**AC servo motor with holding brake and multiturn encoder**

**Who needs it**
- Builders of machine tools, packaging machines and robots, for one axis each. They want standard mounting faces and no hands-on upkeep.

**Performance**
- 8 N m lasting at standstill, with at most 60 K rise on a steel mounting plate in 40 °C air; 24 N m peak; up to 6,000 rpm
- Rotor inertia with brake: at most 0.0011 kg m²
- With power off, the brake holds at least 8 N m and the position is kept over at least 2,000 turns
- Shaft load: 800 N across, at mid-length of the shaft end, and 300 N pushing inward
- 20,000 hours at 3,000 rpm on average, without regreasing

**Must fit**
- Spigot 95 j6, 3 mm high; four 9 mm holes on a 130 mm circle, with M8 screws put in from the motor's side
- Plain shaft end 24 k6 x 50, centre hole DIN 332 D M8
- M23 x 1 cable plugs for power and encoder, leaving forwards, sideways or rearwards
- Drive on 400 V mains: 10 A lasting, 40 A peak; 24 V for the brake
- Accessory fan cowl: three M5 thread-forming screws on a 97 mm circle, 90° apart

**Limits**
- 290 mm behind the mounting face and 135 mm wide, without cable plugs
- 175 mm over the connectors, with plugs fitted and cables along the body
- 10.5 kg
- IP65; the shaft may face an oil-filled gearbox
- The encoder can be changed without disturbing bearings, brake or winding

**Making and cost**
- 10,000 a year, at a works cost under €350
- We make motors and drive components. Our stamping dies free one piece a stroke, and we have no hands for laying or joining coils by hand.

# The design

**What the shaft asks of the motor**

The 800 N acts 25 mm in front of the mounting face. With bearing centres 19.5 and 209 mm behind that face, the front bearing carries 800 x 234 / 189.5 = 990 N and the rear one 190 N. Counting the full 300 N of thrust, a 6206 of 19.5 kN lasts about 27,000 hours at 3,000 rpm. A 6205 stays under 14,000, so the front bearing is a 6206. The rear is a 6204. Both are bought shielded and greased for life.

Strength is not the problem. Bending in the C45 shaft stays under 20 MPa, even at the keyseat under the brake's hub. Tripled for notches, that is 60 MPa, against about 250 in rotating bending.

**How fat and how long**

The stack is 100 mm across and 90 mm long, with a 60 mm bore. At 8 N m the shear in the gap is 8 / (2π x 0.03² x 0.09) = 16 kPa, which suits a motor without a fan.

A 120 mm stack could be 62 mm long, but with 8 mm walls the body is 136 mm wide, and the rotor's inertia grows by about 1.44 to 0.0012 kg m². Both miss the brief. An 80 mm stack needs 141 mm of length and takes the motor to 310 mm.

**Coils nobody has to lay by hand**

A distributed winding crosses its coil heads, and these need laying and lacing. Twelve coils, each round its own tooth, can be needle-wound in place. A 2.2 mm lane stays open for a 1.7 mm needle; polyester separators fill it afterwards. A ring-shaped board joins the coils in star, four in parallel in each phase, in place of hand-made joints.

Each coil has 99 turns of 0.56 mm wire. That gives 56 V per 1,000 rpm, so 336 V at 6,000 rpm, below the mains voltage. The same figure means 0.93 N m/A with cool magnets. 9.5 A leaves room for hot ones.

The wire then carries 9.5 / 4 / 0.246 = 9.6 A/mm² and the winding loses 3 x 0.4 x 9.5² = 108 W cold. Air round the heads would not carry that away, so both ends are potted in filled epoxy against the housing. The stator sheets are 0.35 mm thick, because eight poles at 6,000 rpm mean 400 Hz.

**A light rotor with little cogging**

Thirty-two flat-backed magnets lie in pockets, in four rows of eight. The sheets' poles stand 3.75° off the keyway, and the two middle rows lie face down. That skews them by 7.5°, half the cogging period, with one sheet and one straight key.

Six windows take about 0.0001 kg m² off the core. Without them the inertia would be within 2% of its limit.

At 6,000 rpm each 7.6 g magnet pulls outward with about 82 N. A 0.4 mm glass-fibre band carries this at about 12 MPa, of several hundred it can bear. The running gap over the band is 0.6 mm.

A rotor sheet would fit inside the stator's 60 mm punching, but our dies free one piece a stroke. The rotor therefore gets its own strip, in cheaper 0.5 mm steel.

**Where the brake goes**

Behind the rear bearing the brake would be easy to reach. But over 189.5 mm and 60 K the aluminium outgrows the shaft by 0.13 mm, nearly half of the brake's 0.3 mm gap. So the brake sits behind the front bearing, which is held both ways by the shield's shoulder, the brake's hub and shimmed circlips. The rear bearing slides against a wave spring.

The bought permanent-magnet brake should clamp with 1,310 N when hot, less 165 N of spring: (1,310 - 165) x 0.3 x 0.0305 m = 10.5 N m. The clamping force is an estimate still to be tested.

**Body, shields and the M8 screws**

A die-cast tube 195 mm long needs draft, 3.4 mm a side at 1°, which boring must then remove. An extrusion has an even wall, so the housing is sawn from 6063-T6. It is round, 116 mm across. Four grooves, 2 mm deep, let the M8 washers and a long key pass.

The stack is shrunk in with 0.2 mm nominal interference. The loosest pair has 0.115 mm, which is what aluminium gains on steel over 100 K. At 120 °C that pair only just touches, and a 4 mm pin between housing and stack can hold the 24 N m: about 490 N, or 39 MPa in shear, where its steel bears over 100.

The shields carry bosses, ribs and seats. Milling the front one starts from a 116 x 116 x 36 mm block of 1.3 kg, most of it swarf. At 10,000 a year and €350, both shields and the encoder's cover are die-cast in A380 and machined only at seats, faces and holes.

Four M4 screws tie each shield to the housing. Drawn to 3 kN each, they hold 12,000 x 0.15 x 0.054 = 97 N m by friction, against 24 N m.

**Seals**

At 6,000 rpm the 30 mm seal track runs at 9.4 m/s, so the lip is fluororubber. It faces outward, against a gearbox's oil. O-rings close the two housing joints, the cover and both sockets. Another in each bearing seat keeps the outer ring from creeping in warm aluminium.

**Encoder and cables**

The bought optical encoder counts 4,096 turns. It screws into the shaft's tail, in a well of the rear shield under its own cover. A spring-steel arm stops its body from turning.

Straight sockets would point their plugs away from the body, some 60 mm further out. Angled M23 sockets keep plugs and cables alongside and swivel through 240°. The power socket carries the phases, earth, brake and temperature sensor; the other carries the encoder's eight wires.

The brake's leads pass the stator in a sleeve, in a notch behind a tooth. They end in a socket that meets the brake's plug as the housing slides on. The seven leads from the power socket to the winding's two plugs have loops, so the rear shield can stand 30 mm off while two plugs are pushed in.

**Assembly and service**

1. The stator is wound, shrunk into the housing and potted.
2. The rotor is built and balanced with the brake's hub on.
3. Front bearing and brake go into the flange shield, then the rotor, its circlip and the seal.
4. A press holds the rotor between centres while the housing slides over, against the magnets' pull.
5. The rear shield follows with its sockets wired, then encoder and cover.

An encoder is changed by removing the cover, its plug and two arm screws; a hexagon key through its axis unscrews it.

**Check against the brief**

- 8 N m at 60 K, 24 N m peak, and 10 and 40 A: to be tested; the estimates are 9.5 and 38 A.
- 6,000 rpm: 336 V is 64 V below the mains; the winding's drop under load has to be worked out, and the speed tested.
- Inertia: met, 0.00081 + 0.00017 = 0.00098 kg m² of 0.0011.
- Brake, 8 N m: to be tested; 10.5 N m worked out.
- Turns kept: met, 4,096.
- Shaft loads and 20,000 hours: met for bearing fatigue, 27,000 hours; grease life at the bearings' temperature to be worked out and tested.
- Mounting faces (95 j6 x 3, 9 mm holes on 130 mm), shaft end (24 k6 x 50, M8), cable threads and directions (M23 x 1, 240°), brake supply (24 V), places of the cowl's screws (97 mm circle): met. The hold of those screws in tapered cored holes is to be tested.
- Length: met, 259 mm, or 261 mm with a socket swung rearward, of 290.
- Width: met, 117 mm, or 119 mm with both sockets swung out, of 135.
- Over the connectors: met, 156.5 mm, and about 158 mm with 28 mm plugs, of 175.
- Mass: met, 9.2 kg of 10.5.
- IP65, and the seal against a gearbox's oil and 20,000 hours of wear: to be tested.
- Encoder change: met.
- 10,000 a year: 437 sheets a motor, at one piece a stroke, make 4.4 million strokes, and no coils are laid by hand; press and line capacity to be worked out, soldering the board by machine to be tested.
- €350: not costed; quotes have to settle it before release. Castings, the extrusion, needle-wound coils and the board serve it.

These weak spots remain:
- Lasting torque falls to an estimated 6 N m at 3,000 rpm and 4 N m at 4,500; 6,000 rpm is for short moves. Whether that suits the buyers has to be asked.
- A push over 130 N overcomes the wave spring and shifts the shaft by about 0.2 mm. The brief's 300 N does so, and widens the brake's gap to 0.55 mm at most. Closing from there has to be tested, and the shift put to the buyers.
- A failed winding is replaced with its housing.
- The tightest shrink fit strains the housing by 0.25%, about 170 MPa. That is the least yield of 6063-T6, and at the grooves, with 6 mm of wall for 8, it nears 230 MPa. This stays open: the housing needs a stronger alloy, such as 6082-T6 with 250 MPa, or a narrower fit, and then testing.

design.py (build123d, millimetres) builds the pieces and their assembly, and ends with product, the parts list, where each made piece names the folder of its shop programs. Its other words: bodies: what moves as one, the first standing still; joins: how the copies of a body hold; joints: a tree, each at 0 in the pose drawn; holds_by: the pair that keeps a setting, or hand, or load; loose: taken away before the rest moves; stops: copies that meet at the end of a range; cables: drawn only; order: each copy with the way it comes from, and how far; show: about six seconds of the product at work; stands: false if it is held, hung or bolted down; mounted: what a wall, door or bench holds; part_of: the larger machine; in_place: wound, tied or threaded where it sits; carries: the load of its use; yearly: how many are made in a year; spec: the ratings, loads, sizes and flows of such a product; drives: what moves each axis; tolerances: datums, sizes and fits that matter, by piece. Part 1 of 3:

FILE: design.py
"""Synchronous servo motor, frame 060: 8 N m at standstill, up to 6,000 rpm, with holding brake and multiturn encoder.

Pieces are built about Z, the motor's axis, which points to the shaft end; +X is the side of the sockets.
Stations (names ending in _AT) are measured along the axis from the flange's mounting face.
"""
import math

from build123d import *


# Mounting face, for four M8 screws, and shaft end
FLANGE, FLANGE_T, FLANGE_R = 116, 9, 10
PILOT_D, PILOT_H = 95, 3  # j6
PILOT_J6, SHAFT_K5, SHAFT_K6 = (-0.009, 0.013), (0.002, 0.011), (0.002, 0.015)  # ISO 286, for 80 to 120 and for 18 to 30
BOLT_CIRCLE, BOLT_HOLE, SPOT_D, SPOT_DEPTH = 130, 9, 17, 0.5
END_D, END_L = 24, 50  # DIN 748, k6, under the cap
LENGTH = 259

# Castings
DRAFT_OUT, DRAFT_IN, CORE_DRAFT = 1.5, 3, 2
CAST_R, EDGE_R, ROOT_R, LEAD_IN = 1.5, 1, 0.6, 0.6
PLAY, RUNNING_PLAY = 0.04, 0.03  # of a spigot in its seat, and on each side of what turns in a unit
CORD, CORD_DEPTH, CORD_GROOVE = 1.5, 1.15, 2  # O-rings, 23% squeeze

# Housing
HOUSING_D, HOUSING_L, SEAM = 116, 195, 0.6
RAW_BORE, BORE = 98.4, 100
ANCHOR_AT, ANCHOR_W, ANCHOR_D = -183, 3, 101.6  # a groove behind the stack, which the potting fills
FLUTE_R = 9  # clears an M8 washer
SPIGOT_L, SPIGOT_BORE, SPIGOT_MOUTH, SPIGOT_LAND = 5, 93, 93.6, 1.5
TIE_CIRCLE, TIE_ANGLE, TIE_D, TIE_L = 108, 70, 4, 16  # four screws tie each shield to its end of the housing
TIE_SEAT_D, TIE_SEAT_DEPTH = 7.8, 3.5  # for the heads in the mounting face
TIE_ANGLES = (TIE_ANGLE, 180 - TIE_ANGLE, 180 + TIE_ANGLE, -TIE_ANGLE)
DOWEL_D, DOWEL_L, DOWEL_SLIP = 3, 8, 3.1
LOCK_D, LOCK_L, LOCK_AT, LOCK_ANGLE, LOCK_TIP_R = 4, 10, -90, -90, 47.4  # the stator's locking pin, sealed in under the rating plate
PLATE_L, PLATE_W, PLATE_T, PLATE_AT = 76, 36, 0.46, -19  # the rating plate

# Flange shield, inside
WEB_T, POCKET_RIM, POCKET_D, RECESS_D = 4, 3, 98, 90
SEAL_D, SEAL_W, SEAL_STOP_D, NOSE_D = 47, 7, 43, 55  # seal DIN 3760
NOSE_AT, SEAL_AT = -1, -8.5  # a hub on the shaft's shoulder runs 1 clear of the nose and 1.5 of the seal
SEAL_CASE_T, LIP_L, LIP_BITE = 1.8, 5, 0.15
FRONT_BORE, FRONT_D, FRONT_W, FRONT_AT = 30, 62, 16, -11.5  # bearing 6206
FRONT_ABUTMENT, FRONT_HUB_D = 56, 71
BORE_CLIP_D, BORE_CLIP_T, BORE_CLIP_GROOVE = 65, 2, 2.15  # DIN 472
SHAFT_CLIP_D, SHAFT_CLIP_T, SHAFT_CLIP_GROOVE = 28.6, 1.5, 1.6  # DIN 471
SHAFT_SHIM_D, SHAFT_SHIM_T, BORE_SHIM_BORE, BORE_SHIM_T, SHIM_PLAY = 42, 0.3, 50, 0.5, 0.1  # DIN 988, picked at assembly in steps of 0.05
TOWER_D, TOWER_DRAFT, TOWER_RIB_T, RIB_T, RIB_H = 9, 1, 3.5, 2.5, 4
TIE_BOSS_W, BOLT_BOSS_D, DOWEL_BOSS_W, CORNER_RIB_T, POCKET_R, POCKET_DRAFT = 12, 16, 5, 3, 1.2, 5

# Brake
# The magnet clamps the armature with 1,310 N when hot; less the spring's 165 N, that holds 10.5 N m at a friction of 0.3.
# The coil's 620 ampere-turns drive the magnet's flux through the 0.5 bypass gap between the poles: under 90 N are left at 24 V +-10%, cold or hot.
# Thrust takes the shaft through its bearing's play and widens the gap to 0.55 at most; the magnet draws the armature in from 0.75.
BRAKE_AT, BRAKE_D, BRAKE_L, POLE_BORE = -33, 76, 30, 44
BRAKE_FLANGE_D, BRAKE_FLANGE_T, BRAKE_CIRCLE = 96, 5, 88
BRAKE_PILOT_L, BRAKE_LEAD_HOLE = 2.5, 5
BRAKE_COIL_BORE, BRAKE_COIL_D, BRAKE_COIL_L = 54, 69, 16
BRAKE_MAGNET_BORE, BRAKE_MAGNET_T, BYPASS_GAP, POLE_T = 58, 3, 0.5, 4
BRAKE_GAP, ARMATURE_T, LEAF_T, LEAF_W = 0.3, 4.5, 1, 10
HUB_D, HUB_DISC_D, HUB_DISC_T, HUB_FIT = 42, 71, 4.2, 0.05  # aluminium, warmed on
RIVET_CIRCLE, RIVET_D, RIVET_HEAD_D, RIVET_HEAD_H, RIVET_ROOM_D, RIVET_ROOM_H = 60, 4, 7, 1.5, 8, 2.2
ARMATURE_AT = BRAKE_AT - BRAKE_L - BRAKE_GAP
COLLAR_AT = ARMATURE_AT - ARMATURE_T - LEAF_T - HUB_DISC_T

# Stator: 12 tooth coils
STACK_AT, STACK_L, SHEET_T, SHEETS = -86, 90, 0.35, 257  # thin sheets, for up to 400 Hz
SHEET_PITCH = (STACK_L - SHEET_T) / (SHEETS - 1)  # with the bond line
STACK_MIDDLE, STACK_END = STACK_AT - STACK_L / 2, STACK_AT - STACK_L
STATOR_BORE, SLOTS = 60, 12
SHRINK_FIT, SHRINK_BAND = 0.2, 0.05  # the housing goes on at 200 C; the smallest stack stays tight in its widest bore up to 120 C
TOOTH_W, SLOT_MOUTH, SLOT_INNER, SLOT_OUTER, SLOT_R = 8.2, 3, 31.7, 44.5, 1
PEG_CIRCLE, PEG_HOLE, PEG_D, PEG_ANGLES = 91, 2.5, 2.2, (60, 180, 300)
NOTCH_W, LOCK_NOTCH_W, NOTCH_R = 5, LOCK_D + 0.1, 47
LINER_T, LINER_L, LINER_MOUTH, LINER_LIP_R, WEDGE_T, WEDGE_W = 0.5, 95, 3.6, 0.7, 0.8, 7
WEDGE_R = SLOT_INNER + LINER_T
SADDLE_T, SADDLE_R, RING_BORE, RING_D, RING_H, RING_DRAFT = 3, 1, 90.4, 94, 14, 0.6
POST_T, POST_W, POST_H, TAB_T, TAB_W, TAB_H, PEG_L = 2, 5.8, 9, 1.2, 4, 2.5, 2.5
COIL_INNER, COIL_OUTER, COIL_HEAD, COIL_R = 32.8, 43.6, 6, 5.5
COIL_GAP = 2.2  # the lane of the 1.7 winding needle; a coil's side of 48 mm2 holds 30 mm2 of wire over its enamel
COIL_TURNS, COIL_WIRE, COIL_OHMS = 99, 0.56, 1.6  # 56 V per 1,000 rpm, 0.8 ohm between terminals
COIL_L = STACK_L + 2 * (SADDLE_T + COIL_HEAD)
SEPARATOR_T, SEPARATOR_W, SEPARATOR_L = 2, SLOT_OUTER - LINER_T - WEDGE_R - WEDGE_T, COIL_L + 2
SENSOR_L, SENSOR_W, SENSOR_T, SENSOR_R, SENSOR_RISE_R = 6, 4, 2.2, 35.5, 44.4
BOARD_BORE, BOARD_T, PAD_CIRCLE, PAD_ANGLE = 53, 1.6, 69, 5.5
COIL_HOLE, PHASE_HOLE, BOARD_WAY_R, BOARD_WAY_W = 1, 1.8, 42.5, 6
BOARD_AT = STACK_END - RING_H
BOARD_BACK = BOARD_AT - BOARD_T
POT_BORE, POT_COVER, POT_COLLAR_BORE, POT_COLLAR_AT = 60.4, 1.6, 82, -68

# Plugs inside the motor, and the duct that takes the brake's leads past the stator
CONTROL_ANGLE, DUCT_W, DUCT_T, DUCT_WALL, LEAD_PITCH = 90, 4.4, 2.1, 0.4, 1.8
DUCT_R = NOTCH_R + DUCT_T / 2
HEADER_H, HEADER_WALL, PLUG_DEPTH, PLUG_GRIP, PLUG_KEY = 8, 1, 6, 3, 1.5
PHASE_ANGLE, PHASE_R, PHASE_PITCH, PHASE_PLUG, PHASE_PIN_D = -135, 40, 5.7, (5.6, 17), 1.6  # a plug's section: thickness, width
CONTROL_R, CONTROL_PITCH, CONTROL_PLUG, CONTROL_FOOT_T = 41.5, 2.5, (4.6, 11), 3.5
BRAKE_PLUG_R, BRAKE_PLUG, BRAKE_PLUG_AT, BRAKE_PLUG_L, BRAKE_PLUG_DEPTH = 45, (4.4, 7), -60, 15, 4
BRAKE_SOCKET_T, BRAKE_SOCKET_W, FUNNEL, END_GAP = 7.6, 10, 1, 1
BRAKE_SOCKET_BACK_D = 97.5  # its round back covers the duct's mouth, and stays clear of the extruded bore

# Rotor: 8 poles in four rows, skewed in a V by half the cogging period; 0.00081 kg m2, and the brake adds 0.00017
POLES, ROWS, SKEW = 8, 4, 7.5
ROW_SIDES = (1, -1, -1, 1)  # the sheets of the two middle rows lie face down
CORE_SHEET_T = 0.5
CORE_SHEETS = round(STACK_L / CORE_SHEET_T)
CORE_BORE, CORE_D, CORE_FLAT = 30, 56.6, 26  # the bore is shaved to H7, for its press fit on the ground shaft
LIGHT_CIRCLE, LIGHT_L, LIGHT_W, LIGHT_R = 41, 6, 10, 2
TRIM_HOLE, TRIM_R = 2, 17.5  # opposite the keyway, it balances the room over the key
MAGNET_W, MAGNET_T, MAGNET_PLAY, BAND_T, BAND_LAP = 18, 3, 0.2, 0.4, 4
ROW_L = STACK_L / ROWS
KEY_W, KEY_H, KEY_SHAFT_DEPTH, KEY_HUB_DEPTH = 8, 7, 4, 3.3  # DIN 6885 for shafts of 22 to 30
CORE_KEY_L, HUB_KEY_L, HUB_KEY_AT = 90, 20, -58  # one fills the core's keyway, the other weighs what the hub's keyway lacks
BALANCE_D, BALANCE_T, PRESS_FIT = 2 * (CORE_FLAT + MAGNET_T), 6, 0.06  # the rings are warmed on, and still grip at 100 C
COLLAR_D, NECK_D, K_FIT = 40, 26, 0.01
TRACK_D = FRONT_BORE - 0.04  # the bearing and the brake's hub pass the seal's track without scoring it
CORE_SEAT_END = STACK_END - BALANCE_T - 1
REAR_BORE, REAR_D, REAR_W, REAR_AT = 20, 47, 14, -202  # bearing 6204
FRONT_MIDDLE, REAR_MIDDLE = FRONT_AT - FRONT_W / 2, REAR_AT - REAR_W / 2
FRONT_RACE, REAR_RACE, RACE_DEPTH = 40.4, 28.6, 0.5  # the inner rings' outsides
FRONT_SHIELD_D, FRONT_SHIELD_SUNK = 54, 0.4
WAVE_D, WAVE_W, WAVE_T, WAVE_H, WAVE_BITE, WAVES = 42.6, 3.6, 0.5, 2, 0.15, 4
TAIL_AT = REAR_AT - REAR_W - WAVE_H
TAPER_D, TAPER_L, TAPER_END_D, STUD_D, STUD_L = 8, 6, 6, 5, 7  # the encoder's 1:3 taper
CENTRE_THREAD, CENTRE_DEPTH, CENTRE_RELIEF, CENTRE_MOUTH = 8, 19, 8.4, 12.2  # DIN 332 D M8

# Rear shield, measured from its joint with the housing
SHIELD_AT = -FLANGE_T - HOUSING_L
SHIELD_L, RIM_D, RIM_T = 40, 117, 6
CONE_D, CONE_ROOT_R, COVER_D = 99, 1.2, 84
BLOCK_W, BLOCK_L, BLOCK_R, BLOCK_ROOT_R, BLOCK_EDGE_R, CHANNEL_W, CHANNEL_DEPTH = 15, 25, 57.3, 37.5, 0.8, 5.5, 4
FAN_HOLE, FAN_HOLE_R, FAN_HOLE_DEPTH = 4.6, 48.5, 15  # for a fan cowl's thread-forming screws
SHELL_T, SHELL_END_T, WELL_D, WELL_WALL, WELL_FLOOR, TAIL_HOLE = 3.2, 3.8, 63, 2.7, -17, 30
REAR_HUB_D, REAR_HUB_TOP = 55, 3
SEAT_FLOOR = TAIL_AT - SHIELD_AT
REAR_RIB_R, REAR_RIB_L, REAR_RIB_T, REAR_RIB_DRAFT = 37, 26, 4.2, 2.3
ARM_BOSS_D, ARM_BOSS_H = 8, 10
WINDOW_ANGLE, WINDOW_R, WINDOW_L, WINDOW_W, WINDOW_END = 33, 34.5, 8, 12, -26
EARTH_R, EARTH_ANGLE, EARTH_BOSS_W, EARTH_BOSS_RUN = 31, 300, 10, 6
PAD_X, PAD_Y, PAD_Z, PAD_W, PAD_ROOT, PAD_POCKET_W = 57, 18, -15.5, 30, 31, 24.2
PAD_HOLE, PAD_SEAT, WAY_D, WAY_L = 21, 2.5, 20.2, 23.5
PAD_CORE_D, PAD_CORES = 4.2, (-33, 33)  # they thin the pads' corners, under the housing's face

# Encoder cover
COVER_AT = SHIELD_AT - SHIELD_L
COVER_L = LENGTH + COVER_AT
COVER_RIM_T, COVER_RIM_R, DOME_D, DOME_R, DOME_ROOT_R = 4.5, 2, 73, 4, 0.8
EAR_CIRCLE, EAR_D, EAR_T, EAR_RUN, EAR_DRAFT = COVER_D, 8, 5.5, 32, 4
COVER_BORE, COVER_PILOT_L, COVER_WALL = 68, 2.5, 2.2

# Encoder and torque arm
ENCODER_D, ENCODER_L, ENCODER_AT, ENCODER_CIRCLE, ENCODER_JOURNAL = 36.5, 27, -226, 29, 10
ARM_T, ARM_BORE, ARM_W, ARM_LEG_R, ARM_BEND_R, ARM_CIRCLE, ARM_TIP_R, ARM_FOOT_R = 0.3, 22, 9, 21, 1.2, 53, 30, 3
ENCODER_THREAD_L, ENCODER_BORE_L, ENCODER_COLLAR_D, ENCODER_COLLAR_L, ENCODER_HEX, ENCODER_KEY_HOLE = 6, 12, 14, 4, 3, 4
ENCODER_PAD_D, ENCODER_PAD_H = 5.6, 1
ARM_H = SHIELD_AT + WELL_FLOOR - ENCODER_AT
PLUG_AT, PLUG_W, PLUG_H, PLUG_L = -247, 11, 4, 7

# M23 angled sockets
SOCKET_W, SOCKET_T, SOCKET_PITCH, SOCKET_NECK, SOCKET_WAY = 28, 3, 22.6, 18, 14.5
ELBOW_D, ELBOW_H, ELBOW_L, ELBOW_BORE, SOCKET_THREAD = 25, 28.5, 40, 19, 23
NECK_TOP, NECK_LIP, NECK_LIP_H, ELBOW_FOOT_D, ELBOW_FOOT_H, SCALLOP_D = 15, 0.8, 3, 22, 9, 6.2
STOP_R, STOP_H, STOP_ANGLE, SWIVEL = 10, 2, 20, (-15, 225)
INSERT_FROM, INSERT_TO, PIN_L = 16, 28, 9

# Leads, grommets and earth lug
PHASE_D, CONTROL_D, SIGNAL_D, WINDING_D = 2.3, 1.2, 0.9, 0.6
PHASE_LOOP_AT, CONTROL_LOOP_AT, PHASE_BIGHT, CONTROL_BIGHT = -210.5, -207.5, 15, 11
GROMMET_D, GROMMET_L = 21.4, 6
LUG_D, LUG_HOLE, LUG_T, LUG_L, LUG_BARREL_D, LUG_BARREL_L, LUG_BARREL_H = 8, 4.3, 0.8, 14, 3.6, 6, 1.9
SERRATED_T = 0.8

# Shipping cap
CAP_D, CAP_L, CAP_R, CAP_GAP, CAP_GRIP, CAP_OFF = 28, 51.5, 4, 2.5, 0.3, 55

# Screws
CLEAR = {3: 3.4, 4: 4.5}
TAP_DRILL = {3: 2.5, 4: 3.3, 5: 4.2, 8: 6.8}
TAPPED = {"cover": (3, 5.6), "arm": (3, 7), "socket": (3, 6.5), "brake": (4, 10), "earth": (4, 9), "tie": (TIE_D, 12)}  # thread, its depth
PITCH = {3: 0.5, 4: 0.7, 5: 0.8, 8: 1.25}
BOTTOM = (Align.CENTER, Align.CENTER, Align.MIN)
TOP = (Align.CENTER, Align.CENTER, Align.MAX)


def slope(angle):
    return math.tan(math.radians(angle))


def around(radius, angle, z=0):
    return (radius * math.cos(math.radians(angle)), radius * math.sin(math.radians(angle)), z)


def half_section(*corners):
    """A section to revolve about Z, through corners (radius, z) or (radius, z, fillet)."""
    with BuildSketch(Plane.XZ) as section:
        Polygon(*[corner[:2] for corner in corners], align=None)
        for r, z, *radius in corners:
            if radius:
                fillet(section.vertices().sort_by_distance((r, z, 0))[0], radius[0])
    return section.sketch


def ring_section(bore, outside, low, high):
    return half_section((bore / 2, low), (outside / 2, low), (outside / 2, high), (bore / 2, high))


def drill_depth(thread, depth):
    """The full diameter of a blind tap drill goes three pitches past the thread."""
    return depth + 3 * PITCH[thread]


def tapped_hole(thread, depth):
    """A blind tapped hole from z = 0 downward, with the point of a 140 degree drill."""
    core, floor = TAP_DRILL[thread] / 2, -drill_depth(thread, depth)
    section = half_section((0, 0), (thread / 2, 0), (thread / 2, -depth), (core, -depth), (core, floor), (0, floor - core * slope(20)))
    return Solid.revolve(section.face(), 360, Axis.Z)


def spigot_corners(base, way):
    """The outside of a shield's spigot with its O-ring groove, from the joint face to the tip."""
    r = (BORE - PLAY) / 2
    root = BORE / 2 - CORD_DEPTH
    groove = [(r, SPIGOT_LAND), (root, SPIGOT_LAND), (root, SPIGOT_LAND + CORD_GROOVE), (r, SPIGOT_LAND + CORD_GROOVE)]
    steps = [(r, 0), *groove, (r, SPIGOT_L - LEAD_IN), (r - LEAD_IN, SPIGOT_L)]
    return [(radius, base + way * height) for radius, height in steps]


def creep_groove(seat, middle):
    """For an O-ring that centres a bearing's outer ring and keeps it from creeping in the warm aluminium."""
    return ring_section(seat - 1, seat + 2 * CORD_DEPTH, middle - CORD_GROOVE / 2, middle + CORD_GROOVE / 2)


def ear_section():
    """The cover's four ears and their bosses are the corners of one square."""
    side = EAR_CIRCLE / math.sqrt(2) + EAR_D
    with BuildSketch() as square:
        RectangleRounded(side, side, EAR_D / 2)
    return square.sketch


TIE_POINTS = [around(TIE_CIRCLE / 2, angle)[:2] for angle in TIE_ANGLES]
DOWEL_POINT = (-TIE_CIRCLE / 2, 0)
BORE_CLIP_AT = FRONT_AT - FRONT_W - BORE_SHIM_T - BORE_CLIP_T  # the groove's loaded flank
SOCKET_PLANES = [Plane((PAD_X, side * PAD_Y, PAD_Z), x_dir=(0, 0, 1), z_dir=(1, 0, 0)) for side in (-1, 1)]


# ---------------------------------------------------------------- frame

def housing_section():
    with BuildSketch() as section:
        Circle(HOUSING_D / 2)
        with PolarLocations(BOLT_CIRCLE / 2, 4, 45):
            Circle(FLUTE_R, mode=Mode.SUBTRACT)
        fillet([v for v in section.vertices() if abs(v.Y) > 1], EDGE_R)
        Circle(RAW_BORE / 2, mode=Mode.SUBTRACT)
    return section.sketch


STATOR_SEAT_L = STACK_AT - SHIELD_AT
FRONT_SEAT_L = SPIGOT_L + 1
DOWEL_DEPTH = DOWEL_L / 2 + 1
LOCK_MOUTH = around(HOUSING_D / 2, LOCK_ANGLE, LOCK_AT + FLANGE_T)


def make_housing():
    """Origin: the front end. The stator goes in from the rear, along its locking pin, up to the step in the bore."""
    with BuildPart() as housing:
        extrude(housing_section(), amount=-HOUSING_L)
        for end, way, depth in ((0, -1, FRONT_SEAT_L), (-HOUSING_L, 1, STATOR_SEAT_L)):
            seat = half_section((0, end), (BORE / 2 + LEAD_IN, end), (BORE / 2, end + way * LEAD_IN), (BORE / 2, end + way * depth), (0, end + way * depth))
            revolve(seat, Axis.Z, mode=Mode.SUBTRACT)
            with Locations((*DOWEL_POINT, end)):
                Cylinder(DOWEL_D / 2, 2 * DOWEL_DEPTH, mode=Mode.SUBTRACT)
            with Locations(*[Plane((*point, end), z_dir=(0, 0, -way)) for point in TIE_POINTS]):
                add(tapped_hole(*TAPPED["tie"]), mode=Mode.SUBTRACT)
        revolve(ring_section(BORE - 1, ANCHOR_D, ANCHOR_AT + FLANGE_T, ANCHOR_AT + FLANGE_T + ANCHOR_W), Axis.Z, mode=Mode.SUBTRACT)
        seam = half_section((HOUSING_D / 2 - SEAM, -HOUSING_L), (HOUSING_D / 2 + 1, -HOUSING_L), (HOUSING_D / 2 + 1, SEAM + 1 - HOUSING_L))
        revolve(seam, Axis.Z, mode=Mode.SUBTRACT)
        with Locations(Plane(LOCK_MOUTH, z_dir=around(1, LOCK_ANGLE))):
            Hole(LOCK_D / 2, LOCK_L)
    return housing.part


def flange_pockets():
    """The mounting face is cored between its rim and the spigot, round the bosses of its holes."""
    span = FLANGE - POCKET_D + 2
    with BuildSketch() as pockets:
        RectangleRounded(FLANGE - 2 * POCKET_RIM, FLANGE - 2 * POCKET_RIM, FLANGE_R - POCKET_RIM)
        Circle(POCKET_D / 2, mode=Mode.SUBTRACT)
        with PolarLocations(BOLT_CIRCLE / 2, 4, 45):
            Rectangle(2 * span, CORNER_RIB_T, mode=Mode.SUBTRACT)
        with PolarLocations((BOLT_CIRCLE + span) / 2, 4, 45):
            SlotCenterToCenter(span, BOLT_BOSS_D, mode=Mode.SUBTRACT)
        with Locations(*TIE_POINTS):
            Rectangle(TIE_BOSS_W, span, mode=Mode.SUBTRACT)
        with Locations(DOWEL_POINT):
            Rectangle(span, DOWEL_BOSS_W, mode=Mode.SUBTRACT)
        tangent_r = math.hypot(BOLT_CIRCLE, BOLT_BOSS_D) / 2
        fillet([v for v in pockets.vertices() if abs(math.hypot(v.X, v.Y) - tangent_r) > 0.01], POCKET_R)
    return pockets.sketch


def make_flange_shield():
    """Origin: the mounting face. It carries the seal, the locating bearing and the brake."""
    floor = WEB_T - FLANGE_T
    hub_l = -FLANGE_T - BRAKE_AT
    with BuildPart() as shield:
        with BuildSketch(Plane.XY.offset(-FLANGE_T)):
            RectangleRounded(FLANGE, FLANGE, FLANGE_R)
        extrude(amount=FLANGE_T, taper=DRAFT_OUT)
        fillet(shield.edges().group_by(Axis.Z)[-1], EDGE_R)
        # Centring spigot, and the spigot and bearing hub inside the housing
        revolve(half_section((0, 0), (PILOT_D / 2, 0), (PILOT_D / 2, PILOT_H - LEAD_IN), (PILOT_D / 2 - LEAD_IN, PILOT_H), (0, PILOT_H)), Axis.Z)
        revolve(half_section((0, -FLANGE_T + 1), (BORE / 2 - 1, -FLANGE_T + 1), *spigot_corners(-FLANGE_T, -1),
                             (SPIGOT_MOUTH / 2, -FLANGE_T - SPIGOT_L), (SPIGOT_BORE / 2, -FLANGE_T, EDGE_R),
                             (FRONT_HUB_D / 2 + hub_l * slope(DRAFT_OUT), -FLANGE_T, CAST_R), (FRONT_HUB_D / 2, BRAKE_AT), (0, BRAKE_AT)), Axis.Z)
        # Cored from the front, to keep the walls even
        recess = half_section((0, PILOT_H), (RECESS_D / 2, PILOT_H), (RECESS_D / 2 - 0.5, floor, CAST_R),
                              (NOSE_D / 2 + 0.4, floor, CAST_R), (NOSE_D / 2, NOSE_AT), (0, NOSE_AT))
        revolve(recess, Axis.Z, mode=Mode.SUBTRACT)
        for pocket in flange_pockets().faces():
            extrude(pocket, amount=-floor, dir=(0, 0, -1), taper=POCKET_DRAFT, mode=Mode.SUBTRACT)
        floors = shield.edges().filter_by_position(Axis.Z, floor - 0.01, floor + 0.01)
        fillet([edge for edge in floors if (edge @ 0.5).length > POCKET_D / 2], ROOT_R)
        # Four towers for the brake, ribbed to the hub, and low ribs between them
        with BuildSketch(Plane.XY.offset(-FLANGE_T)):
            with PolarLocations(BRAKE_CIRCLE / 2, 4, 45):
                Circle(TOWER_D / 2)
        extrude(amount=-hub_l, taper=TOWER_DRAFT)
        for count, start, width, height in ((4, 45, TOWER_RIB_T, hub_l - 2), (8, 22.5, RIB_T, RIB_H)):
            with BuildSketch(Plane.XY.offset(-FLANGE_T)):
                with PolarLocations((FRONT_HUB_D + SPIGOT_BORE) / 4, count, start):
                    Rectangle((SPIGOT_BORE - FRONT_HUB_D) / 2 + 2, width)
            extrude(amount=-height, taper=CORE_DRAFT)
            fillet(shield.edges(Select.NEW), ROOT_R)
        # Seal seat, and bearing seat with its grooves for the O-ring and the circlip
        seats = half_section((0, NOSE_AT), (SEAL_D / 2 + LEAD_IN, NOSE_AT), (SEAL_D / 2, NOSE_AT - LEAD_IN), (SEAL_D / 2, SEAL_AT), (SEAL_STOP_D / 2, SEAL_AT),
                             (SEAL_STOP_D / 2, FRONT_AT + 1), (FRONT_ABUTMENT / 2, FRONT_AT + 1), (FRONT_ABUTMENT / 2, FRONT_AT),
                             (FRONT_D / 2, FRONT_AT), (FRONT_D / 2, BRAKE_AT + LEAD_IN), (FRONT_D / 2 + LEAD_IN, BRAKE_AT), (0, BRAKE_AT))
        revolve(seats, Axis.Z, mode=Mode.SUBTRACT)
        revolve(creep_groove(FRONT_D, FRONT_MIDDLE), Axis.Z, mode=Mode.SUBTRACT)
        with Locations(*TIE_POINTS):
            Cone(TIE_SEAT_D / 2, TIE_SEAT_D / 2 + TIE_SEAT_DEPTH * slope(POCKET_DRAFT), TIE_SEAT_DEPTH, align=TOP, mode=Mode.SUBTRACT)
        with Locations((0, 0, BORE_CLIP_AT)):
            Cylinder(BORE_CLIP_D / 2, BORE_CLIP_GROOVE, align=BOTTOM, mode=Mode.SUBTRACT)
        # Holes, from the back
        with Locations(Plane((0, 0, -FLANGE_T), x_dir=(1, 0, 0), z_dir=(0, 0, -1))):
            with PolarLocations(BOLT_CIRCLE / 2, 4, 45):
                CounterBoreHole(BOLT_HOLE / 2, SPOT_D / 2, SPOT_DEPTH)
            with Locations(*TIE_POINTS):
                Hole(CLEAR[TIE_D] / 2)
            with Locations(DOWEL_POINT):
                Cylinder(DOWEL_SLIP / 2, DOWEL_DEPTH, align=TOP, mode=Mode.SUBTRACT)
        with Locations(Plane((0, 0, BRAKE_AT), x_dir=(1, 0, 0), z_dir=(0, 0, -1))):
            with PolarLocations(BRAKE_CIRCLE / 2, 4, 45):
                add(tapped_hole(*TAPPED["brake"]), mode=Mode.SUBTRACT)
    return shield.part


def rear_room_corners():
    """The room on the stator's side of the rear shield, from the spigot's tip round to the hub's end."""
    end = SHELL_T - SHIELD_L + 0.3
    well = WELL_D / 2 + WELL_WALL
    return [(SPIGOT_MOUTH / 2, SPIGOT_L), (CONE_D / 2 - SHELL_T, -RIM_T + 1), (COVER_D / 2 - SHELL_END_T, end, POCKET_R),
            (well + (SEAT_FLOOR - end) * slope(CORE_DRAFT), end, POCKET_R), (well, SEAT_FLOOR, CAST_R),
            (REAR_HUB_D / 2 + (REAR_HUB_TOP - SEAT_FLOOR) * slope(CORE_DRAFT), SEAT_FLOOR, CAST_R), (REAR_HUB_D / 2, REAR_HUB_TOP)]


WELL_MOUTH_R = WELL_D / 2 + (SHIELD_L + COVER_PILOT_L + WELL_FLOOR) * slope(CORE_DRAFT)
PAD_L = PAD_W / 2 - PAD_Z


def lead_window():
    """The way of the encoder's leads, through the corner of the well."""
    with BuildPart() as window:
        with BuildSketch(Plane.XY.offset(SEAT_FLOOR + 1)):
            with PolarLocations(WINDOW_R, 1, WINDOW_ANGLE):
                RectangleRounded(WINDOW_L, WINDOW_W, 2)
        extrude(amount=WINDOW_END - SEAT_FLOOR - 1, taper=DRAFT_IN)
    return window.part


def socket_way():
    """The cored way from a socket's pad down into the shield."""
    corners = (0, 0), (PAD_HOLE / 2, 0), (PAD_HOLE / 2, -PAD_SEAT), (WAY_D / 2, -PAD_SEAT), (WAY_D / 2 - WAY_L * slope(CORE_DRAFT), -WAY_L), (0, -WAY_L)
    return Solid.revolve(half_section(*corners).face(), 360, Axis.Z)


def rear_room():
    """That room, with a pocket under each pad, less five ribs and the bosses for the torque arm and the earth screw."""
    with BuildPart() as room:
        revolve(half_section(*rear_room_corners(), (0, REAR_HUB_TOP), (0, SPIGOT_L + 1), (SPIGOT_MOUTH / 2, SPIGOT_L + 1)), Axis.Z)
        for side in (-1, 1):
            with BuildSketch(Plane.XY.offset(2 - RIM_T)) as pocket:
                with Locations((PAD_X / 2, side * PAD_Y)):
                    Rectangle(PAD_X, PAD_POCKET_W)
                Circle(CONE_D / 2 - SHELL_T - 0.1, mode=Mode.INTERSECT)
                Circle(WELL_D / 2 + WELL_WALL + 1, mode=Mode.SUBTRACT)
                fillet(pocket.vertices(), 1.6)
            extrude(amount=SHELL_T + RIM_T - 2 - PAD_L, taper=REAR_RIB_DRAFT)
        with BuildSketch(Plane.XY.offset(SHELL_T - SHIELD_L)):
            with PolarLocations(REAR_RIB_R, 5, 60, 300):
                Rectangle(REAR_RIB_L, REAR_RIB_T)
        extrude(amount=SHIELD_L - SHELL_T + SEAT_FLOOR + 3, taper=REAR_RIB_DRAFT, mode=Mode.SUBTRACT)
        fillet(room.edges(Select.NEW), ROOT_R)
        with Locations((0, ARM_CIRCLE / 2, SEAT_FLOOR - 1), (0, -ARM_CIRCLE / 2, SEAT_FLOOR - 1)):
            Cone(ARM_BOSS_D / 2, ARM_BOSS_D / 2 - 0.4, ARM_BOSS_H, align=BOTTOM, mode=Mode.SUBTRACT)
        fillet(room.edges(Select.NEW), ROOT_R)
        with BuildSketch(Plane.XY.offset(SHELL_T - SHIELD_L)):
            with PolarLocations(EARTH_R - EARTH_BOSS_RUN / 2, 1, EARTH_ANGLE):
                SlotCenterToCenter(EARTH_BOSS_RUN, EARTH_BOSS_W)
        extrude(amount=SHIELD_L - SHELL_T + REAR_HUB_TOP, taper=DRAFT_OUT, mode=Mode.SUBTRACT)
        fillet([edge for edge in room.edges(Select.NEW) if edge.center().Z < REAR_HUB_TOP - 0.1], ROOT_R)
    return room.part


def fan_block():
    """Two ribs with a channel between them, on the +X side."""
    with BuildPart() as block:
        with BuildSketch(Plane.XY.offset(-RIM_T + 1)):
            with Locations((BLOCK_R, 0)):
                Rectangle(BLOCK_R - BLOCK_ROOT_R, BLOCK_W, align=(Align.MAX, Align.CENTER))
                Rectangle(2 * CHANNEL_DEPTH, CHANNEL_W, mode=Mode.SUBTRACT)
        extrude(amount=-BLOCK_L - 1, taper=1)
        fillet([edge for edge in block.edges() if edge.center().X > COVER_D / 2 - 2 and edge.center().Z < -RIM_T], BLOCK_EDGE_R)
    return block.part


def make_rear_shield():
    """Origin: the joint with the housing. It carries the floating bearing, the encoder and both sockets."""
    pilot_r, pilot_end = (COVER_BORE - PLAY) / 2, -SHIELD_L - COVER_PILOT_L
    with BuildPart() as shield:
        with BuildSketch() as rim:
            Circle(RIM_D / 2)
            with PolarLocations(BOLT_CIRCLE / 2, 4, 45):
                Circle(FLUTE_R - 0.2, mode=Mode.SUBTRACT)
            fillet([v for v in rim.vertices() if abs(v.Y) > 1], CAST_R)
        extrude(amount=-RIM_T, taper=DRAFT_OUT)
        fillet(shield.edges().group_by(Axis.Z)[0], ROOT_R)
        revolve(half_section((0, SPIGOT_L), *spigot_corners(0, 1)[::-1], (CONE_D / 2, -1), (CONE_D / 2, -RIM_T + 0.2), (COVER_D / 2, -SHIELD_L),
                             (pilot_r, -SHIELD_L), (pilot_r, pilot_end + 0.5), (pilot_r - 0.5, pilot_end), (0, pilot_end)), Axis.Z)
        # Three rib groups, and four bosses for the cover's screws
        with PolarLocations(0, 3, 90, 270):
            add(fan_block())
        fillet([edge for edge in shield.edges(Select.NEW) if edge.center().Z < -RIM_T - 1], CAST_R)
        root = half_section((COVER_D / 2, -1), (TIE_CIRCLE / 2, -1), (TIE_CIRCLE / 2, -RIM_T), (CONE_D / 2, -RIM_T, CONE_ROOT_R), (COVER_D / 2, 4 - SHIELD_L))
        revolve(root, Axis.Z)
        with Locations((0, 0, -RIM_T - BLOCK_L - 1)), PolarLocations(FAN_HOLE_R, 3, 90, 270):
            Cone(FAN_HOLE / 2 + 0.4, FAN_HOLE / 2 - 0.3, FAN_HOLE_DEPTH + 1, align=BOTTOM, mode=Mode.SUBTRACT)
        extrude(Plane.XY.offset(-SHIELD_L) * ear_section(), amount=EAR_RUN, taper=-EAR_DRAFT)
        # Pads for the sockets
        with BuildSketch():
            with Locations((PAD_ROOT, PAD_Y), (PAD_ROOT, -PAD_Y)):
                Rectangle(PAD_X - PAD_ROOT + 2, PAD_W, align=(Align.MIN, Align.CENTER))
        extrude(amount=-PAD_L, taper=DRAFT_OUT)
        with Locations((PAD_X, 0, 0)):
            Box(PAD_W, RIM_D, 2 * SHIELD_L, align=(Align.MIN, Align.CENTER, Align.CENTER), mode=Mode.SUBTRACT)
        for plane in SOCKET_PLANES:
            with Locations(plane):
                add(socket_way(), mode=Mode.SUBTRACT)
                with GridLocations(SOCKET_PITCH, SOCKET_PITCH, 2, 2):
                    add(tapped_hole(*TAPPED["socket"]), mode=Mode.SUBTRACT)
        with Locations(*[around(TIE_CIRCLE / 2, angle) for angle in PAD_CORES]):
            Cone(PAD_CORE_D / 2 - 0.4, PAD_CORE_D / 2, RIM_T, align=TOP, mode=Mode.SUBTRACT)
        # Hollowed from the front; the encoder's well from the rear
        add(rear_room(), mode=Mode.SUBTRACT)
        well = half_section((0, REAR_HUB_TOP), (REAR_D / 2 + LEAD_IN, REAR_HUB_TOP), (REAR_D / 2, REAR_HUB_TOP - LEAD_IN), (REAR_D / 2, SEAT_FLOOR),
                            (TAIL_HOLE / 2, SEAT_FLOOR), (TAIL_HOLE / 2, WELL_FLOOR), (WELL_D / 2, WELL_FLOOR, ROOT_R), (WELL_MOUTH_R, pilot_end), (0, pilot_end))
        revolve(well, Axis.Z, mode=Mode.SUBTRACT)
        revolve(creep_groove(REAR_D, REAR_MIDDLE - SHIELD_AT), Axis.Z, mode=Mode.SUBTRACT)
        add(lead_window(), mode=Mode.SUBTRACT)
        # Holes
        with Locations(*TIE_POINTS):
            Cylinder(CLEAR[TIE_D] / 2, RIM_T + 1, align=TOP, mode=Mode.SUBTRACT)
        with Locations(DOWEL_POINT):
            Cylinder(DOWEL_SLIP / 2, DOWEL_DEPTH, align=TOP, mode=Mode.SUBTRACT)
        with Locations(around(EARTH_R, EARTH_ANGLE, REAR_HUB_TOP)):
            add(tapped_hole(*TAPPED["earth"]), mode=Mode.SUBTRACT)
        for z, circle, count, start, name in ((-SHIELD_L, EAR_CIRCLE, 4, 45, "cover"), (WELL_FLOOR, ARM_CIRCLE, 2, 90, "arm")):
            with Locations(Plane((0, 0, z), x_dir=(1, 0, 0), z_dir=(0, 0, -1))), PolarLocations(circle / 2, count, start):
                add(tapped_hole(*TAPPED[name]), mode=Mode.SUBTRACT)
    return shield.part


COVER_SEAT_R = COVER_BORE / 2 + CORD_GROOVE
COVER_SEAT_L = COVER_PILOT_L + 0.7


def make_encoder_cover():
    """Origin: its joint face."""
    with BuildPart() as cover:
        revolve(half_section((0, 0), (COVER_D / 2, 0), (COVER_D / 2 - COVER_RIM_T * slope(DRAFT_OUT), -COVER_RIM_T, COVER_RIM_R),
                             (DOME_D / 2, -COVER_RIM_T, DOME_ROOT_R), (DOME_D / 2 - (COVER_L - COVER_RIM_T) * slope(DRAFT_OUT), -COVER_L, DOME_R),
                             (0, -COVER_L)), Axis.Z)
        extrude(ear_section(), amount=-EAR_T, taper=DRAFT_OUT)
        # The O-ring's recess, the seat on the shield's pilot and the dome's inside
        inner = COVER_BORE / 2 - 0.3
        hollow = half_section((0, 0), (COVER_SEAT_R, 0), (COVER_SEAT_R, -CORD_DEPTH), (COVER_BORE / 2 + 0.3, -CORD_DEPTH),
                              (COVER_BORE / 2, -CORD_DEPTH - 0.3), (COVER_BORE / 2, -COVER_SEAT_L), (inner, -COVER_SEAT_L),
                              (inner - 0.4, COVER_WALL - COVER_L, DOME_R - COVER_WALL), (0, COVER_WALL - COVER_L))
        revolve(hollow, Axis.Z, mode=Mode.SUBTRACT)
        with PolarLocations(EAR_CIRCLE / 2, 4, 45):
            Hole(CLEAR[3] / 2)
    return cover.part


PLATE_ANGLE = math.degrees(PLATE_W / (HOUSING_D / 2 + PLATE_T / 2))


def make_rating_plate():
    """Origin: on the axis, at its front edge. It curves round the housing, about +X."""
    with BuildPart() as plate:
        section = ring_section(HOUSING_D, HOUSING_D + 2 * PLATE_T, -PLATE_L, 0)
        revolve(section.rotate(Axis.Z, -PLATE_ANGLE / 2), Axis.Z, PLATE_ANGLE)
    return plate.part


# ---------------------------------------------------------------- stator

HALF_PITCH = 180 / SLOTS
NOTCHES = [(CONTROL_ANGLE, NOTCH_W, 1), (LOCK_ANGLE, LOCK_NOTCH_W, 0.4)]  # angle, width, corner radius


def flank(x, off=0):
    """The half width of a slot at x from the axis, or of what lies that far off its teeth."""
    return x * slope(HALF_PITCH) - (TOOTH_W / 2 + off) / math.cos(math.radians(HALF_PITCH))


def slot_corners():
    """One side of the slot that lies along +X, from inside the bore outward."""
    return [(STATOR_BORE / 2 - 2, SLOT_MOUTH / 2), (SLOT_INNER, SLOT_MOUTH / 2, 0.3), (SLOT_INNER, flank(SLOT_INNER), 0.25),
            (SLOT_OUTER, flank(SLOT_OUTER), SLOT_R)]


def outline(corners):
    """A face through corners (x, y) or (x, y, fillet)."""
    with BuildSketch() as face:
        Polygon(*[corner[:2] for corner in corners], align=None)
        for x, y, *radius in corners:
            if radius:
                fillet(face.vertices().sort_by_distance((x, y, 0))[0], radius[0])
    return face.sketch


def mirrored(side):
    """Corners of one side, y > 0, completed to an outline that is symmetric about X."""
    return [(x, -y, *radius) for x, y, *radius in side] + side[::-1]


def make_stator_lamination():
    """One notch in its back takes the duct of the brake's leads, the other takes the locking pin."""
    with BuildPart() as sheet:
        with BuildSketch():
            Circle((BORE + SHRINK_FIT) / 2)
            Circle(STATOR_BORE / 2, mode=Mode.SUBTRACT)
            with PolarLocations(0, SLOTS, HALF_PITCH):
                add(outline(mirrored(slot_corners())), mode=Mode.SUBTRACT)
            with Locations(*[around(PEG_CIRCLE / 2, angle) for angle in PEG_ANGLES]):
                Circle(PEG_HOLE / 2, mode=Mode.SUBTRACT)
            for angle, width, corner in NOTCHES:
                with PolarLocations(BORE / 2, 1, angle):
                    RectangleRounded(BORE - 2 * NOTCH_R, width, corner, mode=Mode.SUBTRACT)
        extrude(amount=SHEET_T)
    return sheet.part


def make_end_insulator():
    """Origin: the face that lies on the stack. A saddle and two posts for each coil, and a ring that carries the board."""
    draft = RING_H * slope(RING_DRAFT)
    with BuildPart() as insulator:
        revolve(half_section((RING_BORE / 2, 0), (RING_D / 2, 0), (RING_D / 2 - draft, RING_H), (RING_BORE / 2 + draft, RING_H)), Axis.Z)
        with BuildPart(mode=Mode.PRIVATE) as tooth:
            with BuildSketch(Plane.YZ.offset(STATOR_BORE / 2 + 0.5)) as saddle:
                Rectangle(TOOTH_W, SADDLE_T, align=(Align.CENTER, Align.MIN))
                fillet(saddle.vertices().group_by(Axis.Y)[-1], SADDLE_R)
            extrude(amount=(RING_BORE - STATOR_BORE) / 2 + 0.3)
            with BuildSketch(Plane.XY.offset(1)):
                with Locations((COIL_INNER - POST_T / 2 - 0.1, 0)):
                    RectangleRounded(POST_T, POST_W, ROOT_R)
            extrude(amount=POST_H - 1, taper=1)
        with PolarLocations(0, SLOTS):
            add(tooth.part)
        fillet([edge for edge in insulator.edges(Select.NEW) if edge.center().Z > 0.1], ROOT_R)
        with BuildSketch(Plane.XY.offset(1)):
            with PolarLocations(COIL_OUTER + 0.1, SLOTS):
                RectangleRounded((RING_BORE + RING_D) / 4 - COIL_OUTER, POST_W, ROOT_R, align=(Align.MIN, Align.CENTER))
        extrude(amount=POST_H - 1, taper=1)
        with PolarLocations(PEG_CIRCLE / 2, len(PEG_ANGLES), PEG_ANGLES[0]):
            Cone(PEG_D / 2 - 0.1, PEG_D / 2, PEG_L, align=TOP)
        with BuildSketch(Plane.XY.offset(RING_H)):
            with PolarLocations((RING_BORE + RING_D) / 4 - 0.05, len(PEG_ANGLES), PEG_ANGLES[0]):
                Rectangle(TAB_T, TAB_W)
        extrude(amount=TAB_H, taper=1)
    return insulator.part


def make_slot_liner():
    """A polyester channel that lines the slot along +X. Its lips lie under the tooth tips, and the wedge laps them."""
    back = SLOT_OUTER - LINER_T
    outside = [(SLOT_OUTER, flank(SLOT_OUTER), SLOT_R), (SLOT_INNER, flank(SLOT_INNER), LINER_LIP_R), (SLOT_INNER, LINER_MOUTH / 2)]
    inside = [(WEDGE_R, LINER_MOUTH / 2), (WEDGE_R, flank(WEDGE_R, LINER_T), LINER_LIP_R - LINER_T), (back, flank(back, LINER_T), SLOT_R - LINER_T)]
    with BuildPart() as liner:
        extrude(outline(mirrored(outside + inside)), amount=LINER_L / 2, both=True)
    return liner.part


def make_slot_wedge():
    with BuildPart() as wedge:
        Box(WEDGE_W, LINER_L, WEDGE_T, align=BOTTOM)
    return wedge.part


def make_phase_separator():
    """It fills the needle's lane between the two phases in a slot, from the wedge to the liner's back and past both coil heads."""
    with BuildPart() as separator:
        Box(SEPARATOR_W, SEPARATOR_L, SEPARATOR_T, align=(Align.MIN, Align.CENTER, Align.CENTER))
    return separator.part


def make_coil():
    """Round the tooth that lies along +X; the origin is on the axis, in the middle of the stack."""
    sin, cos = math.sin(math.radians(HALF_PITCH)), math.cos(math.radians(HALF_PITCH))
    across = lambda radius, x: (x, (radius - x * cos) / sin)  # a point of the line that crosses the next slot at that radius
    with BuildPart() as coil:
        extrude(outline(mirrored([(x, x * slope(HALF_PITCH) - COIL_GAP / 2 / cos) for x in (STATOR_BORE / 2 + 1, COIL_OUTER)])), amount=COIL_L / 2, both=True)
        fillet(coil.edges().filter_by(lambda edge: abs((edge % 0).X) > 0.5), COIL_R)
        with BuildSketch(Plane.YZ):
            RectangleRounded(TOOTH_W + 2 * LINER_T, STACK_L + 2 * SADDLE_T, SADDLE_R)
        extrude(amount=SLOT_OUTER, mode=Mode.SUBTRACT)
        # It lies between the insulator's posts, and between the wedges and the liners' backs
        wedge, back = WEDGE_R + WEDGE_T, SLOT_OUTER - LINER_T
        room = mirrored([across(wedge, STATOR_BORE / 2 + 1), across(wedge, COIL_INNER)][::-1] + [across(back, COIL_OUTER - 2), across(back, SLOT_OUTER)])
        extrude(outline(room), amount=COIL_L, both=True, mode=Mode.INTERSECT)
    return coil.part


def polar(angle, x, y):
    """A point of the section, given in the frame that is turned by angle."""
    return tuple((Rot(0, 0, angle) * Pos(x, y)).position)[:2]


COIL_PADS = [around(PAD_CIRCLE / 2, 2 * HALF_PITCH * k + side * PAD_ANGLE)[:2] for k in range(SLOTS) for side in (-1, 1)]
PHASE_PADS = [polar(PHASE_ANGLE, PHASE_R, k * PHASE_PITCH) for k in (-1, 0, 1)]
BOARD_NOTCH_R, BOARD_NOTCH_W = RING_BORE / 2 - 0.1, TAB_W + 1.4


def make_connection_board():
    """Four copper layers: one ring for each phase, and one for the star point. The sensor's and the brake's leads pass it in a notch."""
    with BuildPart() as board:
        with BuildSketch():
            Circle(RING_D / 2)
            Circle(BOARD_BORE / 2, mode=Mode.SUBTRACT)
            with PolarLocations(BOARD_NOTCH_R + 2, len(PEG_ANGLES), PEG_ANGLES[0]):
                RectangleRounded(4, BOARD_NOTCH_W, 0.6, mode=Mode.SUBTRACT)
            with PolarLocations(RING_D / 2, 1, CONTROL_ANGLE):
                RectangleRounded(RING_D - 2 * BOARD_WAY_R, BOARD_WAY_W, 1, mode=Mode.SUBTRACT)
            with Locations(*COIL_PADS):
                Circle(COIL_HOLE / 2, mode=Mode.SUBTRACT)
            with Locations(*PHASE_PADS):
                Circle(PHASE_HOLE / 2, mode=Mode.SUBTRACT)
        extrude(amount=BOARD_T)
    return board.part


def make_temperature_sensor():
    with BuildPart() as sensor:
        with BuildSketch(Plane.YZ):
            SlotOverall(SENSOR_W, SENSOR_T)
        extrude(amount=SENSOR_L)
    return sensor.part


DUCT_AT = STACK_AT + RING_H
SOCKET_MOUTH_AT = BRAKE_PLUG_AT - END_GAP
SENSOR_AT = STACK_MIDDLE - COIL_L / 2 - SENSOR_T / 2


def make_lead_duct():
    """Origin: its front end. A sleeve round the brake's two leads, from their socket to the control header."""
    with BuildPart() as duct:
        with BuildSketch():
            SlotOverall(DUCT_W, DUCT_T, rotation=90)
            SlotOverall(DUCT_W - 2 * DUCT_WALL, DUCT_T - 2 * DUCT_WALL, rotation=90, mode=Mode.SUBTRACT)
        extrude(amount=BOARD_BACK - DUCT_AT)
    return duct.part


def keyed(thickness, width):
    """The section of a plug: one corner is cut off, so that it enters one way only."""
    x, y = thickness / 2, width / 2
    return outline([(-x, -y), (x, -y), (x, y), (PLUG_KEY - x, y), (-x, y - PLUG_KEY)])


def header(thickness, width):
    """Origin: the face on the board. It opens to the rear."""
    with BuildPart() as shroud:
        Box(thickness + 2 * HEADER_WALL, width + 2 * HEADER_WALL, HEADER_H, align=TOP)
        extrude(Plane.XY.offset(-HEADER_H) * keyed(thickness, width), amount=PLUG_DEPTH, mode=Mode.SUBTRACT)
    return shroud.part


def header_plug(thickness, width):
    """Origin: that of its header. Its grip stands out of the header."""
    with BuildPart() as plug:
        extrude(Plane.XY.offset(-HEADER_H) * keyed(thickness, width), amount=PLUG_DEPTH)
        chamfer(plug.edges().group_by(Axis.Z)[-1], 0.5)
        with Locations((0, 0, -HEADER_H)):
            Box(thickness + HEADER_WALL, width + HEADER_WALL, PLUG_GRIP, align=TOP)
    return plug.part


def make_phase_header():
    with BuildPart() as phases:
        add(header(*PHASE_PLUG))
        with GridLocations(0, PHASE_PITCH, 1, 3):
            Cylinder(PHASE_PIN_D / 2, BOARD_T + 1, align=BOTTOM)
    return phases.part


def make_phase_plug():
    return header_plug(*PHASE_PLUG)


def make_control_header():
    """The leads of the brake and the sensor end in its foot, and touch no copper of the board."""
    with BuildPart() as control:
        add(header(*CONTROL_PLUG))
        with Locations((CONTROL_PLUG[0] / 2, 0, 0)):
            Box(NOTCH_R + DUCT_T - CONTROL_R - CONTROL_PLUG[0] / 2, BOARD_WAY_W + 2, CONTROL_FOOT_T, align=(Align.MIN, Align.CENTER, Align.MAX))
    return control.part


def make_control_plug():
    return header_plug(*CONTROL_PLUG)

def make_brake_socket():
    """Origin: its mouth. Its funnel finds the brake's plug as the housing goes on to its spigot and dowel."""
    with BuildPart() as socket:
        Box(BRAKE_SOCKET_T, BRAKE_SOCKET_W, SOCKET_MOUTH_AT - DUCT_AT, align=TOP)
        extrude(keyed(*BRAKE_PLUG), amount=-BRAKE_PLUG_DEPTH - END_GAP, mode=Mode.SUBTRACT)
        chamfer(socket.faces().sort_by(Axis.Z)[-1].inner_wires()[0].edges(), FUNNEL)
        with Locations((-BRAKE_PLUG_R, 0, 0)):
            Cylinder(BRAKE_SOCKET_BACK_D / 2, SOCKET_MOUTH_AT - DUCT_AT, align=TOP, mode=Mode.INTERSECT)
    return socket.part


TOOTH_ANGLES = [2 * HALF_PITCH * k for k in range(SLOTS)]
SLOT_ANGLES = [angle + HALF_PITCH for angle in TOOTH_ANGLES]
FLIP = Rot(180, 0, 0)
ACROSS = Location(Plane((0, 0, 0), x_dir=(0, 0, 1), z_dir=(1, 0, 0)))  # Z outward, X along the motor


def on_axis(station, angle=0, radius=0):
    """A place at a station on the motor's axis, turned about it and moved out from it."""
    return Pos(0, 0, station) * Rot(0, 0, angle) * Pos(radius, 0, 0)


INSULATORS = [on_axis(STACK_AT), on_axis(STACK_END) * FLIP]
COILS = [on_axis(STACK_MIDDLE, angle) for angle in TOOTH_ANGLES]
LINERS = [on_axis(STACK_MIDDLE, angle) for angle in SLOT_ANGLES]
WEDGES = [liner * Pos(WEDGE_R, 0, 0) * ACROSS * Rot(0, 0, 90) for liner in LINERS]
SEPARATORS = [liner * Pos(WEDGE_R + WEDGE_T, 0, 0) * Rot(90, 0, 0) for liner in LINERS]
DUCT, BRAKE_SOCKET = on_axis(DUCT_AT, CONTROL_ANGLE, DUCT_R), on_axis(SOCKET_MOUTH_AT, CONTROL_ANGLE, BRAKE_PLUG_R)
PHASE_HEADER, CONTROL_HEADER = on_axis(BOARD_BACK, PHASE_ANGLE, PHASE_R), on_axis(BOARD_BACK, CONTROL_ANGLE, CONTROL_R)
SENSOR = on_axis(SENSOR_AT, CONTROL_ANGLE, SENSOR_R)


def potting(corners, insulator, *inlays):
    """Resin, poured under vacuum round one end of the winding. It carries the heads' heat to the housing; it fills the slots too."""
    with BuildPart() as resin:
        revolve(half_section(*corners), Axis.Z)
        for places, piece in (([insulator], make_end_insulator()), (LINERS, make_slot_liner()), (WEDGES, make_slot_wedge()), (COILS, make_coil()),
                              (SEPARATORS, make_phase_separator()), ([DUCT], make_lead_duct()), *inlays):
            with Locations(*places):
                add(piece, mode=Mode.SUBTRACT)
    return resin.solids().sort_by(SortBy.VOLUME)[-1]


def make_front_potting():
    """Origin: the mounting face. Its collar holds the brake's socket."""
    bore, face, collar = POT_BORE / 2, STACK_MIDDLE + COIL_L / 2 + POT_COVER, POT_COLLAR_BORE / 2
    corners = [(bore, STACK_AT), (RAW_BORE / 2, STACK_AT), (RAW_BORE / 2, POT_COLLAR_AT), (collar - 0.5, POT_COLLAR_AT), (collar - 1.5, face),
               (bore + 1, face), (bore, face - 1)]
    return potting(corners, INSULATORS[0], ([BRAKE_SOCKET], make_brake_socket()))


def sensor_corners(side):
    """The way of one of the sensor's leads, from its end to the control header."""
    steps = (SENSOR_R + SENSOR_L, SENSOR_AT), (SENSOR_RISE_R, SENSOR_AT), (SENSOR_RISE_R, BOARD_BACK)
    return [(*polar(CONTROL_ANGLE, x, side * LEAD_PITCH / 2), z) for x, z in steps]


def winding_leads():
    """The room that the coils' ends and the sensor's leads take in the resin."""
    with BuildPart() as leads:
        with Locations(*[(*pad, SENSOR_AT + SENSOR_T) for pad in COIL_PADS]):
            Cylinder(COIL_HOLE / 2, SENSOR_AT + SENSOR_T - BOARD_BACK, align=TOP)
        for side in (-1, 1):
            with BuildLine() as way:
                FilletPolyline(*sensor_corners(side), radius=3 * SIGNAL_D)
            with BuildSketch(Plane(way.line @ 0, z_dir=way.line % 0)):
                Circle(SIGNAL_D / 2 + 0.1)
            sweep()
    return leads.part


def make_rear_potting():
    """Origin: the mounting face. It buries the board, holds both headers, and stops the stack by its rib in the housing's groove."""
    bore, back, lip = POT_BORE / 2, BOARD_BACK - POT_COVER, BOARD_BORE / 2 - POT_COVER
    rib = [(BORE / 2, ANCHOR_AT + ANCHOR_W), (ANCHOR_D / 2, ANCHOR_AT + ANCHOR_W), (ANCHOR_D / 2, ANCHOR_AT), (BORE / 2, ANCHOR_AT)]
    corners = [(bore, STACK_END), (BORE / 2, STACK_END), *rib, (BORE / 2, back), (lip, back), (lip, BOARD_AT + POT_COVER), (bore, SENSOR_AT)]
    return potting(corners, INSULATORS[1], ([on_axis(BOARD_BACK)], make_connection_board()), ([SENSOR], make_temperature_sensor()),
                   ([PHASE_HEADER], make_phase_header()), ([CONTROL_HEADER], make_control_header()), ([on_axis(0)], winding_leads()))


# ---------------------------------------------------------------- rotor

TAPER_END = TAIL_AT + TAPER_L + 1
TAPER_SEAT_D = TAPER_D - (TAPER_L + 1) * (TAPER_D - TAPER_END_D) / TAPER_L
SHAFT_CLIP_AT = FRONT_AT + SHAFT_SHIM_T + SHAFT_CLIP_T  # the groove's loaded flank
KEYSEATS = [(HUB_KEY_AT, HUB_KEY_L, FRONT_BORE / 2 - KEY_SHAFT_DEPTH),  # middle, length, floor
            (STACK_MIDDLE, CORE_KEY_L, CORE_BORE / 2 - KEY_SHAFT_DEPTH)]


def shaft_front_corners():
    """From the shaft end to the collar: output end, seal track and front bearing seat."""
    end, seat, collar = (END_D + K_FIT) / 2, (FRONT_BORE + K_FIT) / 2, COLLAR_D / 2
    return [(end - 1, END_L), (end, END_L - 1), (end, 0), (seat - 0.8, 0), (seat, -2), (seat, COLLAR_AT), (collar - 0.5, COLLAR_AT), (collar, COLLAR_AT - 0.5)]


def shaft_rear_corners():
    """From the tail to the collar: rear bearing seat, neck and the seat of the core."""
    seat, neck, core, collar = (REAR_BORE + K_FIT) / 2, NECK_D / 2, (CORE_BORE + PRESS_FIT) / 2, COLLAR_D / 2
    stop = STACK_AT + BALANCE_T
    return [(seat - LEAD_IN, TAIL_AT), (seat, TAIL_AT + 1), (seat, REAR_AT), (neck - 0.3, REAR_AT), (neck, REAR_AT + 0.3),
            (neck, CORE_SEAT_END - 2), (core - LEAD_IN, CORE_SEAT_END - 2), (core, CORE_SEAT_END), (core, stop), (collar - 0.5, stop), (collar, stop + 0.5)]


RELIEF_W, RELIEF_DEPTH = 2, 0.2  # at each ground shoulder; square where DIN 509 has a radius
RELIEFS = [(END_D, 0), (FRONT_BORE, COLLAR_AT), (CORE_BORE, STACK_AT + BALANCE_T - RELIEF_W), (REAR_BORE, REAR_AT - RELIEF_W)]  # diameter, rear edge
CENTRE_CONE = (CENTRE_MOUTH - CENTRE_RELIEF) / 2 / slope(30)
CENTRE_RELIEF_L, STUD_DEPTH = 6, TAPER_L + STUD_L + 3
